Line contractors keep asking us for a parallel groove clamp for overhead shield wire: the fitting that holds two bare wires side by side, so that a jumper or down lead can be joined on. Both wires are galvanized steel strand of 50 to 70 mm2, 9 to 11 mm across, and some joints put a 9 beside an 11. The joint doesn't carry line tension, but jumpers get iced and snagged, so either wire has to hold a 4 kN pull without slipping. The strand carries about 80 A, and 4.5 kA for one second in an earth fault. The clamp mustn't be the hot spot.

One lineman fits it up a pole, in gloves, with the line dead. The wires are already strung, so it has to go on from the side. He has one ordinary spanner with a 400 mm handle and shouldn't need more than 300 N on it. Nothing may drop off while it's open, and it mustn't nick the strand's outer wires. After that it lives outdoors with no paint and only the normal line inspection. It has to keep its grip as the strand settles, and it mustn't attack the strand's zinc.

Keep it within 100 mm along the wire, 60 mm across and 80 mm high, everything included. Linemen carry these by the bagful, so 1.1 kg at most. We expect to sell 50,000 a year, and I'd like it to cost us no more than 5 euros to make, packed. How you get there is up to you.

---

**What has to be squeezed, and how hard**

The 4 kN pull sets the clamping force. Each wire is held on two faces, and I take a friction of 0.13 for greased wire. A wire must then be squeezed with 4 / (2 × 0.13) = 15.4 kN at least.

The wires are already strung, so both sides of the clamp have to open. That puts the bolts between the wires. Bolts outside them would close off the entry, and with two 18 mm holes, two grooves and some edge the clamp would be about 70 mm wide, against the 60 allowed. I settle on two grooved plates, a body below and a keeper above, with the bolts on the centre line.

Next, how many bolts and what size. I tighten M16 to 90 N m on dry threads. With a nut factor of 0.2, that pulls 90 / (0.2 × 0.016) = 28 kN. One such bolt gives each wire 14 kN, which is too little. Two give each wire 28 kN, and equal strands slip at about 2 × 28 × 0.13 = 7.3 kN. Three at 40 mm spacing would make the clamp 130 mm long. Two M12 bolts at the same stress pull 15 kN each and hold 3.9 kN, just short even on equal strands.

The M16 bolts are class 4.8. They carry 28 kN / 157 mm2 = 179 MPa. A class 8.8 M12 could pull as hard, but I want a soft bolt that can take a slight set when the wires differ in size.

**Grooves that never let the plates meet**

If the plates touched first, the wires would be loose. Each groove has a radius of 6 mm, which takes the 11 mm strand, and is 3.5 mm deep. Two grooves make 7 mm, so the plates stay 2 mm apart on 9 mm strand and 4 mm apart on 11 mm. Grooves 4.5 mm deep would let the plates meet on the thin strand.

The grooves are 31 mm apart. Between them pass 18 mm holes, which clear the galvanized bolt and the fillet under its head. That leaves about 1 mm of face between hole and groove before the edges are rounded, so 31 is close to the least that works. At each end the groove's radius grows by 1 mm over the last 3 mm, in a curve of 5 mm radius, so that no sharp edge presses on an outer wire.

**One spanner, so something must hold the heads**

Two identical plates would need only one pattern, which is tempting at this price. The heads would then have to be keyed by the shallow channel that the washers sit in. It is 2.5 mm deep, so a head would be free after little more than one turn of the nut. A deeper channel would put its walls in the spanner's way on the nut side.

So the body differs. It has a pad on its back, 18 mm from the grooved face, with two hexagon pockets 7 mm deep and 25.5 mm across flats. The head is 24 mm across flats and 27.7 over its corners, so it cannot turn. The play of 0.75 mm a side leaves room for zinc and casting tolerance. A ramp round each rim guides the head in.

The pad also carries bending. Each plate is a beam, pushed in the middle by the bolts and held up by the wires 15.5 mm to each side. Head and washer spread the push, so half of it acts about 6.5 mm off centre. At 100 N m a bolt pulls 31 kN, and the moment is 31 × (15.5 − 6.5) = 280 N m. The body's ends are 8.5 mm thick. If it were that thin throughout, the section through the holes would see 280,000 / (54 × 8.5² / 6) = 430 MPa. A body 18 mm thick all over would add 0.07 to 0.1 kg, most of what the mass limit leaves, so only the middle is raised.

The keeper's web is 12.5 mm thick and sees 280,000 / (54 × 12.5² / 6) = 200 MPa. At the edges of the holes I estimate about 340 MPa, and in the corners of the body's pockets about 360 in compression, so 100 N m is the most I allow. Both estimates are for equal strands and lie less than a tenth under the iron's yield of 370 MPa. A 9 beside an 11 moves the push off centre, which I haven't worked out yet. If either plate yields then, it must be made thicker.

**Iron, cast without cores**

Those stresses choose the metal. Grey iron breaks at about 250 MPa and would crack at the holes. Ductile iron GJS-600 yields at 370 MPa as cast and needs no heat treatment. Forged steel would be strong enough too, but I don't need its strength and expect it to cost more. Zinc on every outer face suits the strand. Bare copper or brass would attack it.

At 50,000 a year, green sand casting with many plates to a mould fits the price. It asks for a shape that leaves the sand without cores. Both plates are therefore widest 5 mm behind the grooved face, and the mould parts there. The grooves and their flares lie wholly in one half. Outer walls have 2 degrees of draft and the pad's sides 15.

The middle of the pad is thick and sits behind thinner ends that freeze first, so it gets its own riser. A flat land just under 9 mm wide between the pockets takes the riser's neck. One 18 mm drill makes all four holes, each entering a flat floor. The plates are then hot-dip galvanized, 70 micrometres or more.

**Opening wide enough on a standard bolt**

The keeper must lift more than 11 mm with the nuts still on full thread. A 55 mm bolt gives exactly 11 mm and nothing for grease or zinc. With 60 mm the nuts back off eight turns and the gap is 14.5 mm. A 70 mm bolt would bring the clamp to the full 80 mm of height.

The bolts are ISO 4017 M16 × 60, with DIN 934 nuts and DIN 7980 spring washers, all galvanized. That washer is only 24.4 mm across and fits the keeper's 27.5 mm channel with about 1.5 mm a side. Pressed flat, it holds the nut 3.5 mm above the web. The keeper's ridges rise 2.5 mm, so the spanner passes over them.

**Putting it together**

Two bolts stand head down in a fixture, flats along the clamp. The body goes over them with its grooves up, then the keeper with its grooves down, then the washers. The nuts are run on finger tight, and the clamp ships like that.

**Check against the brief**

- 4 kN pull, equal strands: to be tested. The estimate is 7.3 kN at 90 N m and 6.5 at 80.
- 4 kN pull, 9 beside 11: to be tested, and the weakest point. The keeper tilts 3.7 degrees and the thick strand takes most of the force. I estimate that 30% of the 56 kN reaches the thin one, which then slips at about 4.4 kN, or 3.9 if the nuts get only 80 N m. The nuts need domed seats, so that the tilted keeper shares the force more evenly.
- Current: the smallest web section beside the holes is 54 × 12.5 = 675 mm2, over nine times the strand's. Heating at the contacts is to be tested, at 80 A and at 4.5 kA for one second.
- Fitting from the side: met, with a 14.5 mm gap for 11 mm strand. Handling in gloves is to be tested, since the keeper has to be held up by hand.
- One spanner, 300 N: met. 100 N m on 400 mm is 250 N. The full 300 N would give 120 N m and make the iron yield at the holes, and his spanner shows no torque. Disc springs must replace the spring washers and lie flat at a bolt pull of about 26 kN, which the thin strand needs to hold 4 kN, to show him when to stop. That leaves 5 kN before the 31 I allow, and whether he stops within it must be tried.
- Nothing drops off: missed at the worst. Everything stays together while the nuts are on the bolts, but nothing stops a fitter from winding one right off. The bolt ends must be spread after assembly to stop the nuts. Beyond about 6 mm of slack a head can also slip out of its pocket. The bolt stays in the clamp, and a finger pushes it back.
- No nicked wires: the mouths are flared; to be confirmed on tightened strand.
- Outdoors, kind to zinc: the strand's zinc meets only zinc. How long the coat lasts is to be tested. The nut's thread is tapped after coating and relies on the bolt's zinc.
- Grip as the strand settles: missed as drawn. The bolts stretch only about 0.03 mm, and the flattened washers keep only some of the force, while a 9 beside an 11 can spare only 9%. Normal inspection includes no torque check, so the disc springs must keep up the pull as the strand settles. The domed seats must also give the thin strand more than its 30%, which at 26 kN leaves it nothing to spare.
- Size: met at 90 × 50 × 70 mm as drawn. Longer bolts may add 10 mm at most.
- Mass: met at 0.99 kg as drawn. The springs, seats, longer bolts and any thicker plate may add 0.11 kg at most, which is to be checked once they are sized.
- 5 euros: not costed. Castings shaped without cores, iron without heat treatment, one drill size and standard fasteners serve it.

Until the disc springs are in, the threads must stay dry. Greased, the same 90 N m pulls about 43 kN and would make the iron yield around the holes and in the pocket corners.

The model that follows has none of these changes yet. Its release waits for the tests above and for these:

1. Size the springs and seats together, with the wider channel, longer bolts and mass they may bring.
2. Spread a bolt end, mend its zinc and try to force the nut past it with the spanner.
3. Tighten a 9 beside an 11 with the spanner until the springs lie flat, measure the bolt pull, and pull the wires after settling.
4. Cost the clamp.
5. Work out the stresses in both plates with a 9 beside an 11, at 31 kN in each bolt.

design.py (build123d, millimetres) builds the pieces and their assembly, and ends with product, the parts list, where each made piece names the folder of its shop programs. Its other words: bodies: what moves as one, the first standing still; joints: a tree, each at 0 in the pose drawn; after: joints that move first; holds_by: the pair that keeps a setting, or hand, or load; stops: copies that meet at the end of a range; springs: their two ends; order: each copy with the way it comes from, and how far; show: about six seconds of the product at work; comes_out: pulls right out; yearly: how many are made in a year; spec: the ratings, loads, sizes and flows of such a product; tools: tool points with their payload.

FILE: design.py
"""Two-bolt parallel groove clamp for steel strand of 50 to 70 mm2, empty and finger tight."""
from math import radians, sqrt, tan

from build123d import *


# Both plates; heights count from the faces that meet
IRON = "ductile iron GJS-600"
LENGTH = 90
WIDTH = 50
RIDGE_R = 12
END_R = 2
EDGE_R = 0.8
ROOT_R = 0.6
DRAFT = 2
PARTING_H = 5  # the plates are widest behind the grooves, so that these need no core
BOLT_SPACING = 40
HOLE_D = 18  # clears a galvanized M16 bolt and the fillet under its head

# Grooves for galvanized steel strand (IEC 60888 wire), 9 to 11 across
STRAND_D = 10
GROOVE_R = 6
GROOVE_DEPTH = 3.5  # behind the mouths: the plates stay 2 apart on the thinnest strand
GROOVE_SPACING = 31
FLARE = 1
FLARE_LENGTH = 3

# Keeper: two ridges, and between them the sunken web on which the washers sit
KEEPER_H = 15
KEEPER_WEB = 12.5
CHANNEL_W = 27.5
CHANNEL_EDGE_R = 1.2
PANEL_W = 11  # a raised band across the web, between the washers
PANEL_H = 0.5
PANEL_SLOPE = 45

# Body: two low ridges, with a shallow hollow between them at each end
BODY_H = 11
BODY_WEB = 8.5
HOLLOW_W = 27
HOLLOW_SLOPE = 25
HOLLOW_R = 5

# Pad on the body's back, with a pocket that keeps each ISO 4017 M16 head from turning
PAD_L = 78
PAD_W = 32
PAD_H = 18
PAD_CORNER_R = 5
PAD_EDGE_R = 2
PAD_DRAFT = 15
POCKET_FLATS = 25.5
POCKET_FLOOR = 11
POCKET_R = 2
LEAD_IN = 1  # a ramp that reaches past the head's corners

# Bolt, ISO 4017 M16 x 60, and nut, DIN 934 M16
BOLT_D = 16
PITCH = 2
BOLT_LENGTH = 60
TIP_CHAMFER = 1.5
FLATS = 24
HEX_CHAMFER = 30
HEAD_H = 10
NUT_H = 13
NUT_SINK = 1
NUT_ANGLES = (4, 27)
TORQUE = 90  # N m on dry threads: 28 kN in each bolt; on the strand 180 MPa across the keeper, 310 at its holes

# Spring washer, DIN 7980 size 16
WASHER_OD = 24.4
WASHER_WIRE = 3.5
WASHER_EDGE_R = 0.6
WASHER_FREE = 7
WASHER_H = WASHER_FREE - 1.5  # as the nut presses it
WASHER_BITE = 0.1
WASHER_SPLIT = 4  # degrees
WASHER_ANGLES = (182, 230)

PARTING = Plane.XY.offset(PARTING_H)
BOLT_X = (-BOLT_SPACING / 2, BOLT_SPACING / 2)
SEAM_Z = HEAD_H + POCKET_FLOOR
WASHER_Z = SEAM_Z + KEEPER_WEB
NUT_Z = WASHER_Z + WASHER_H
TIP_Z = HEAD_H + BOLT_LENGTH
NUT_TURNS = int((TIP_Z - TIP_CHAMFER + NUT_SINK - NUT_H - NUT_Z) / PITCH)  # on full thread
NUT_OFF = 360 * (TIP_Z - NUT_Z) / PITCH
WASHER_TRAVEL = WASHER_H - WASHER_WIRE
NUT_TIGHT = -360 * WASHER_TRAVEL / PITCH
LIFT = NUT_TURNS * PITCH
STRAND_GAP = STRAND_D - 2 * GROOVE_DEPTH


def groove():
    """The room of one groove, along X, with a bell mouth at each end."""
    with BuildPart() as room:
        with BuildSketch():
            with BuildLine():
                seat = Line((0, GROOVE_R), (LENGTH / 2 - FLARE_LENGTH, GROOVE_R))
                mouth = TangentArc(seat @ 1, (LENGTH / 2, GROOVE_R + FLARE), tangent=(1, 0))
                Polyline(mouth @ 1, (LENGTH / 2, 0), (0, 0))
                mirror(about=Plane.YZ)
            make_face()
        revolve(axis=Axis.X)
    return room.part


def grooved_plate(height):
    """What both castings share: a rounded back, and two grooves in the face on z = 0."""
    crest = WIDTH / 2 - sqrt(RIDGE_R**2 - (RIDGE_R + PARTING_H - height)**2)
    with BuildPart() as plate:
        with BuildSketch(Plane.YZ):
            with BuildLine():
                ridge = RadiusArc((crest, height), (WIDTH / 2, PARTING_H), RIDGE_R)
                Line((0, height), ridge @ 0)
                Line(ridge @ 1, (0, PARTING_H))
                mirror(about=Plane.YZ)
            make_face()
        extrude(amount=LENGTH / 2, both=True)
        draft(plate.faces().filter_by(Axis.X), PARTING, DRAFT)
        ends = plate.faces().sort_by(Axis.X)
        fillet(ends[0].edges() + ends[-1].edges() - plate.edges().group_by(Axis.Z)[0], END_R)
        extrude(plate.faces().sort_by(Axis.Z)[0], amount=PARTING_H, taper=DRAFT)
        with Locations((0, 0, GROOVE_DEPTH - GROOVE_R)), GridLocations(0, GROOVE_SPACING, 1, 2):
            add(groove(), mode=Mode.SUBTRACT)
        fillet(plate.edges(Select.NEW) + plate.edges().group_by(Axis.Z)[0], EDGE_R)
    return plate.part


def keeper_casting():
    with BuildPart() as keeper:
        add(grooved_plate(KEEPER_H))
        with BuildSketch(Plane.YZ) as channel:
            with Locations((0, KEEPER_WEB)):
                Trapezoid(CHANNEL_W, KEEPER_H - KEEPER_WEB, 90 + DRAFT, align=(Align.CENTER, Align.MIN))
            fillet(channel.vertices().group_by(Axis.Y)[0], ROOT_R)
        extrude(amount=LENGTH, both=True, mode=Mode.SUBTRACT)
        fillet(keeper.edges(Select.NEW), CHANNEL_EDGE_R)
        with BuildSketch(Plane.XZ), Locations((0, KEEPER_WEB)):
            Trapezoid(PANEL_W, PANEL_H, PANEL_SLOPE, align=(Align.CENTER, Align.MIN))
        extrude(amount=CHANNEL_W / 2, both=True)
    return keeper.part


def pad():
    """The raised middle of the body's back, which also stiffens it across the grooves"""
    with BuildPart() as boss:
        with BuildSketch(PARTING):
            RectangleRounded(PAD_L, PAD_W, PAD_CORNER_R)
        extrude(amount=PAD_H - PARTING_H)
        draft(boss.faces().sort_by(Axis.Z)[1:-1], Plane.XY.offset(PAD_H), PAD_DRAFT)
        fillet(boss.edges().group_by(Axis.Z)[-1], PAD_EDGE_R)
    return boss.part


def pocket():
    """The room of one bolt head, with its floor on z = 0"""
    with BuildPart() as room:
        with BuildSketch() as outline:
            RegularPolygon(POCKET_FLATS / 2, 6, major_radius=False)
            fillet(outline.vertices(), POCKET_R)
        extrude(amount=HEAD_H)
        draft(room.faces().sort_by(Axis.Z)[1:-1], Plane.XY, -DRAFT)
        fillet(room.edges().group_by(Axis.Z)[0], ROOT_R)
    return room.part


def body_casting():
    with BuildPart() as body:
        add(grooved_plate(BODY_H))
        with BuildSketch(Plane.YZ) as hollow:
            with Locations((0, BODY_WEB)):
                Trapezoid(HOLLOW_W, BODY_H - BODY_WEB, 180 - HOLLOW_SLOPE, align=(Align.CENTER, Align.MIN))
            fillet(hollow.vertices().group_by(Axis.Y)[0], HOLLOW_R)
        extrude(amount=LENGTH, both=True, mode=Mode.SUBTRACT)
        fillet(body.edges(Select.NEW), EDGE_R)
        add(pad())
        fillet(body.edges(Select.NEW), PAD_EDGE_R)
        with Locations((0, 0, POCKET_FLOOR)), GridLocations(BOLT_SPACING, 0, 2, 1):
            add(pocket(), mode=Mode.SUBTRACT)
        chamfer(body.edges(Select.NEW), LEAD_IN)
    return body.part


def drilled(casting):
    with BuildPart() as plate:
        add(casting)
        with GridLocations(BOLT_SPACING, 0, 2, 1):
            Hole(HOLE_D / 2)
    return plate.part


def make_keeper():
    return drilled(keeper_casting())


def make_body():
    return drilled(body_casting())


def hexagon(height):
    """A hexagon on z = 0, with its upper corners chamfered."""
    with BuildPart() as blank:
        with BuildSketch():
            RegularPolygon(FLATS / 2, 6, major_radius=False)
        extrude(amount=height)
        Cone(FLATS / 2 + height / tan(radians(HEX_CHAMFER)), FLATS / 2, height,
             align=(Align.CENTER, Align.CENTER, Align.MIN), mode=Mode.INTERSECT)
    return blank.part


def make_bolt():
    with BuildPart() as bolt:
        add(hexagon(HEAD_H))
        Cylinder(BOLT_D / 2, BOLT_LENGTH, align=(Align.CENTER, Align.CENTER, Align.MAX))
        chamfer(bolt.edges().sort_by(Axis.Z)[0], TIP_CHAMFER)
    return bolt.part


def make_nut():
    with BuildPart() as nut:
        with Locations((0, 0, NUT_H / 2)):
            add(hexagon(NUT_H / 2))
        mirror(about=Plane.XY.offset(NUT_H / 2))
        Hole(BOLT_D / 2)
        chamfer(nut.edges(Select.LAST).filter_by(GeomType.CIRCLE), NUT_SINK)
    return nut.part


def make_spring_washer():
    """One left-handed turn of square wire, its ends pressed flat by the keeper and the nut."""
    radius, rise = (WASHER_OD - WASHER_WIRE) / 2, WASHER_TRAVEL + 2 * WASHER_BITE
    start = (WASHER_H - rise) / 2
    with BuildPart() as washer:
        with BuildLine():
            Helix(rise * 360 / (360 - WASHER_SPLIT), rise, radius, center=(0, 0, start), lefthand=True)
        with BuildSketch(Plane.XZ), Locations((radius, start)):
            RectangleRounded(WASHER_WIRE, WASHER_WIRE, WASHER_EDGE_R)
        sweep(is_frenet=True)
        split(bisect_by=Plane.XY)
        split(bisect_by=Plane.XY.offset(WASHER_H), keep=Keep.BOTTOM)
    return washer.part


if __name__ == "__main__":
    bolt, washer, nut = make_bolt(), make_spring_washer(), make_nut()
    assembly = Compound(children=[
        Location((0, 0, SEAM_Z), (180, 0, 0)) * make_body(),  # Body-1
        Location((0, 0, SEAM_Z)) * make_keeper(),  # Keeper-1
        *[Location((x, 0, HEAD_H), (180, 0, 0)) * bolt for x in BOLT_X],  # Bolt
        *[Location((x, 0, WASHER_Z), (0, 0, a)) * washer for x, a in zip(BOLT_X, WASHER_ANGLES)],  # Spring washer
        *[Location((x, 0, NUT_Z), (0, 0, a)) * nut for x, a in zip(BOLT_X, NUT_ANGLES)],  # Nut
    ])

UP = [0, 0, 1]
NUTS_OPEN = {"left nut": 360 * NUT_TURNS, "right nut": 360 * NUT_TURNS}
NUTS_ON_STRAND = dict.fromkeys(NUTS_OPEN, 360 * STRAND_GAP / PITCH + NUT_TIGHT)

product = {
    "name": "Two-bolt parallel groove clamp",
    "yearly": 50000,
    "pieces": {
        "Body": {"folder": "body", "material": IRON, "finish": "zinc steel"},
        "Keeper": {"folder": "keeper", "material": IRON, "finish": "zinc steel"},
        "Bolt": {"bought": f"ISO4017 M{BOLT_D}x{BOLT_LENGTH} class 4.8, hot-dip galvanized", "finish": "zinc steel"},
        "Spring washer": {"bought": "spring lock washer M16, DIN 7980, hot-dip galvanized",
                          "material": "spring steel", "finish": "zinc steel", "grams": 6},
        "Nut": {"bought": "hexagon nut M16, DIN 934, hot-dip galvanized", "material": "steel", "finish": "zinc steel", "grams": 30,
                "threads": [{"male": False, "d": BOLT_D, "pitch": PITCH, "from": [0, 0, 0], "to": [0, 0, NUT_H]}]},  # tapped oversize for the zinc
    },
    "bodies": {  # with the nuts slack, the bolts are loose in the body and the washers on the keeper
        "body": ["Body-1", "Bolt-1", "Bolt-2"],
        "keeper": ["Keeper-1", "Spring washer-1", "Spring washer-2"],
        "left nut": ["Nut-1"],
        "right nut": ["Nut-2"],
    },
    "joints": [
        # 0 is finger tight; a spanner turns the nut on until its washer lies flat
        *[{"name": name, "type": "screw", "on": "body", "moves": name, "at": [x, 0, NUT_Z], "axis": UP,
           "pitch": PITCH, "range": [NUT_TIGHT, NUT_OFF], "comes_out": True} for name, x in zip(NUTS_OPEN, BOLT_X)],
        # The lift with both nuts on full thread; the freed washers take 1.5 of it, and without nuts the keeper comes off
        {"name": "lift", "type": "slide", "on": "body", "moves": "keeper", "at": [0, 0, SEAM_Z], "axis": UP,
         "range": [0, LIFT], "after": NUTS_OPEN, "holds_by": "hand"},
    ],
    "stops": [
        {"joint": "left nut", "at": NUT_TIGHT, "between": ["Nut-1", "Spring washer-1"]},
        {"joint": "right nut", "at": NUT_TIGHT, "between": ["Nut-2", "Spring washer-2"]},
        {"joint": "lift", "at": 0, "between": ["Keeper-1", "Body-1"]},
        {"joint": "lift", "at": LIFT, "between": ["Spring washer-1", "Nut-1"]},
    ],
    "springs": [{"copy": f"Spring washer-{i}", "from": ["keeper", [x, 0, WASHER_Z]], "to": [name, [x, 0, NUT_Z]]}
                for i, name, x in zip((1, 2), NUTS_OPEN, BOLT_X)],
    "order": [
        {"put": ["Bolt-1", "Bolt-2"]},
        {"put": ["Body-1"], "from": UP, "travel": TIP_Z},
        {"put": ["Keeper-1"], "from": UP, "travel": TIP_Z},
        {"put": ["Spring washer-1", "Spring washer-2"], "from": UP, "travel": TIP_Z},
        {"put": ["Nut-1", "Nut-2"], "from": UP, "travel": TIP_Z},
    ],
    "show": [
        {"move": NUTS_OPEN, "seconds": 2.5},
        {"move": {"lift": LIFT}, "seconds": 1},
        {"move": {"lift": STRAND_GAP}, "seconds": 1},
        {"move": NUTS_ON_STRAND, "seconds": 2},
    ],
    "spec": {
        "size": [LENGTH, WIDTH, TIP_Z], "grams": 990,
        "amps": 80, "hz": 50, "ka": 4.5, "watts_lost": 1.5, "cooling": "AN",  # those of 70 mm2 strand, the fault for 1 s; bare, with no voltage of its own
        "mates": [[plate, "steel strand 9 to 11", [0, y, SEAM_Z], [1, 0, 0]]
                  for plate in ("Body-1", "Keeper-1") for y in (-GROOVE_SPACING / 2, GROOVE_SPACING / 2)],
        # Both nuts are slackened and one wire is taken out before the clamp leaves the other
        "swap": {"pull": [0, 1, 0], "grip": "Body-1", "release": "lift", "live": False, "tools": True},
        "loads": [{"joint": name, "newton_metres": TORQUE} for name in NUTS_OPEN],
    },
}
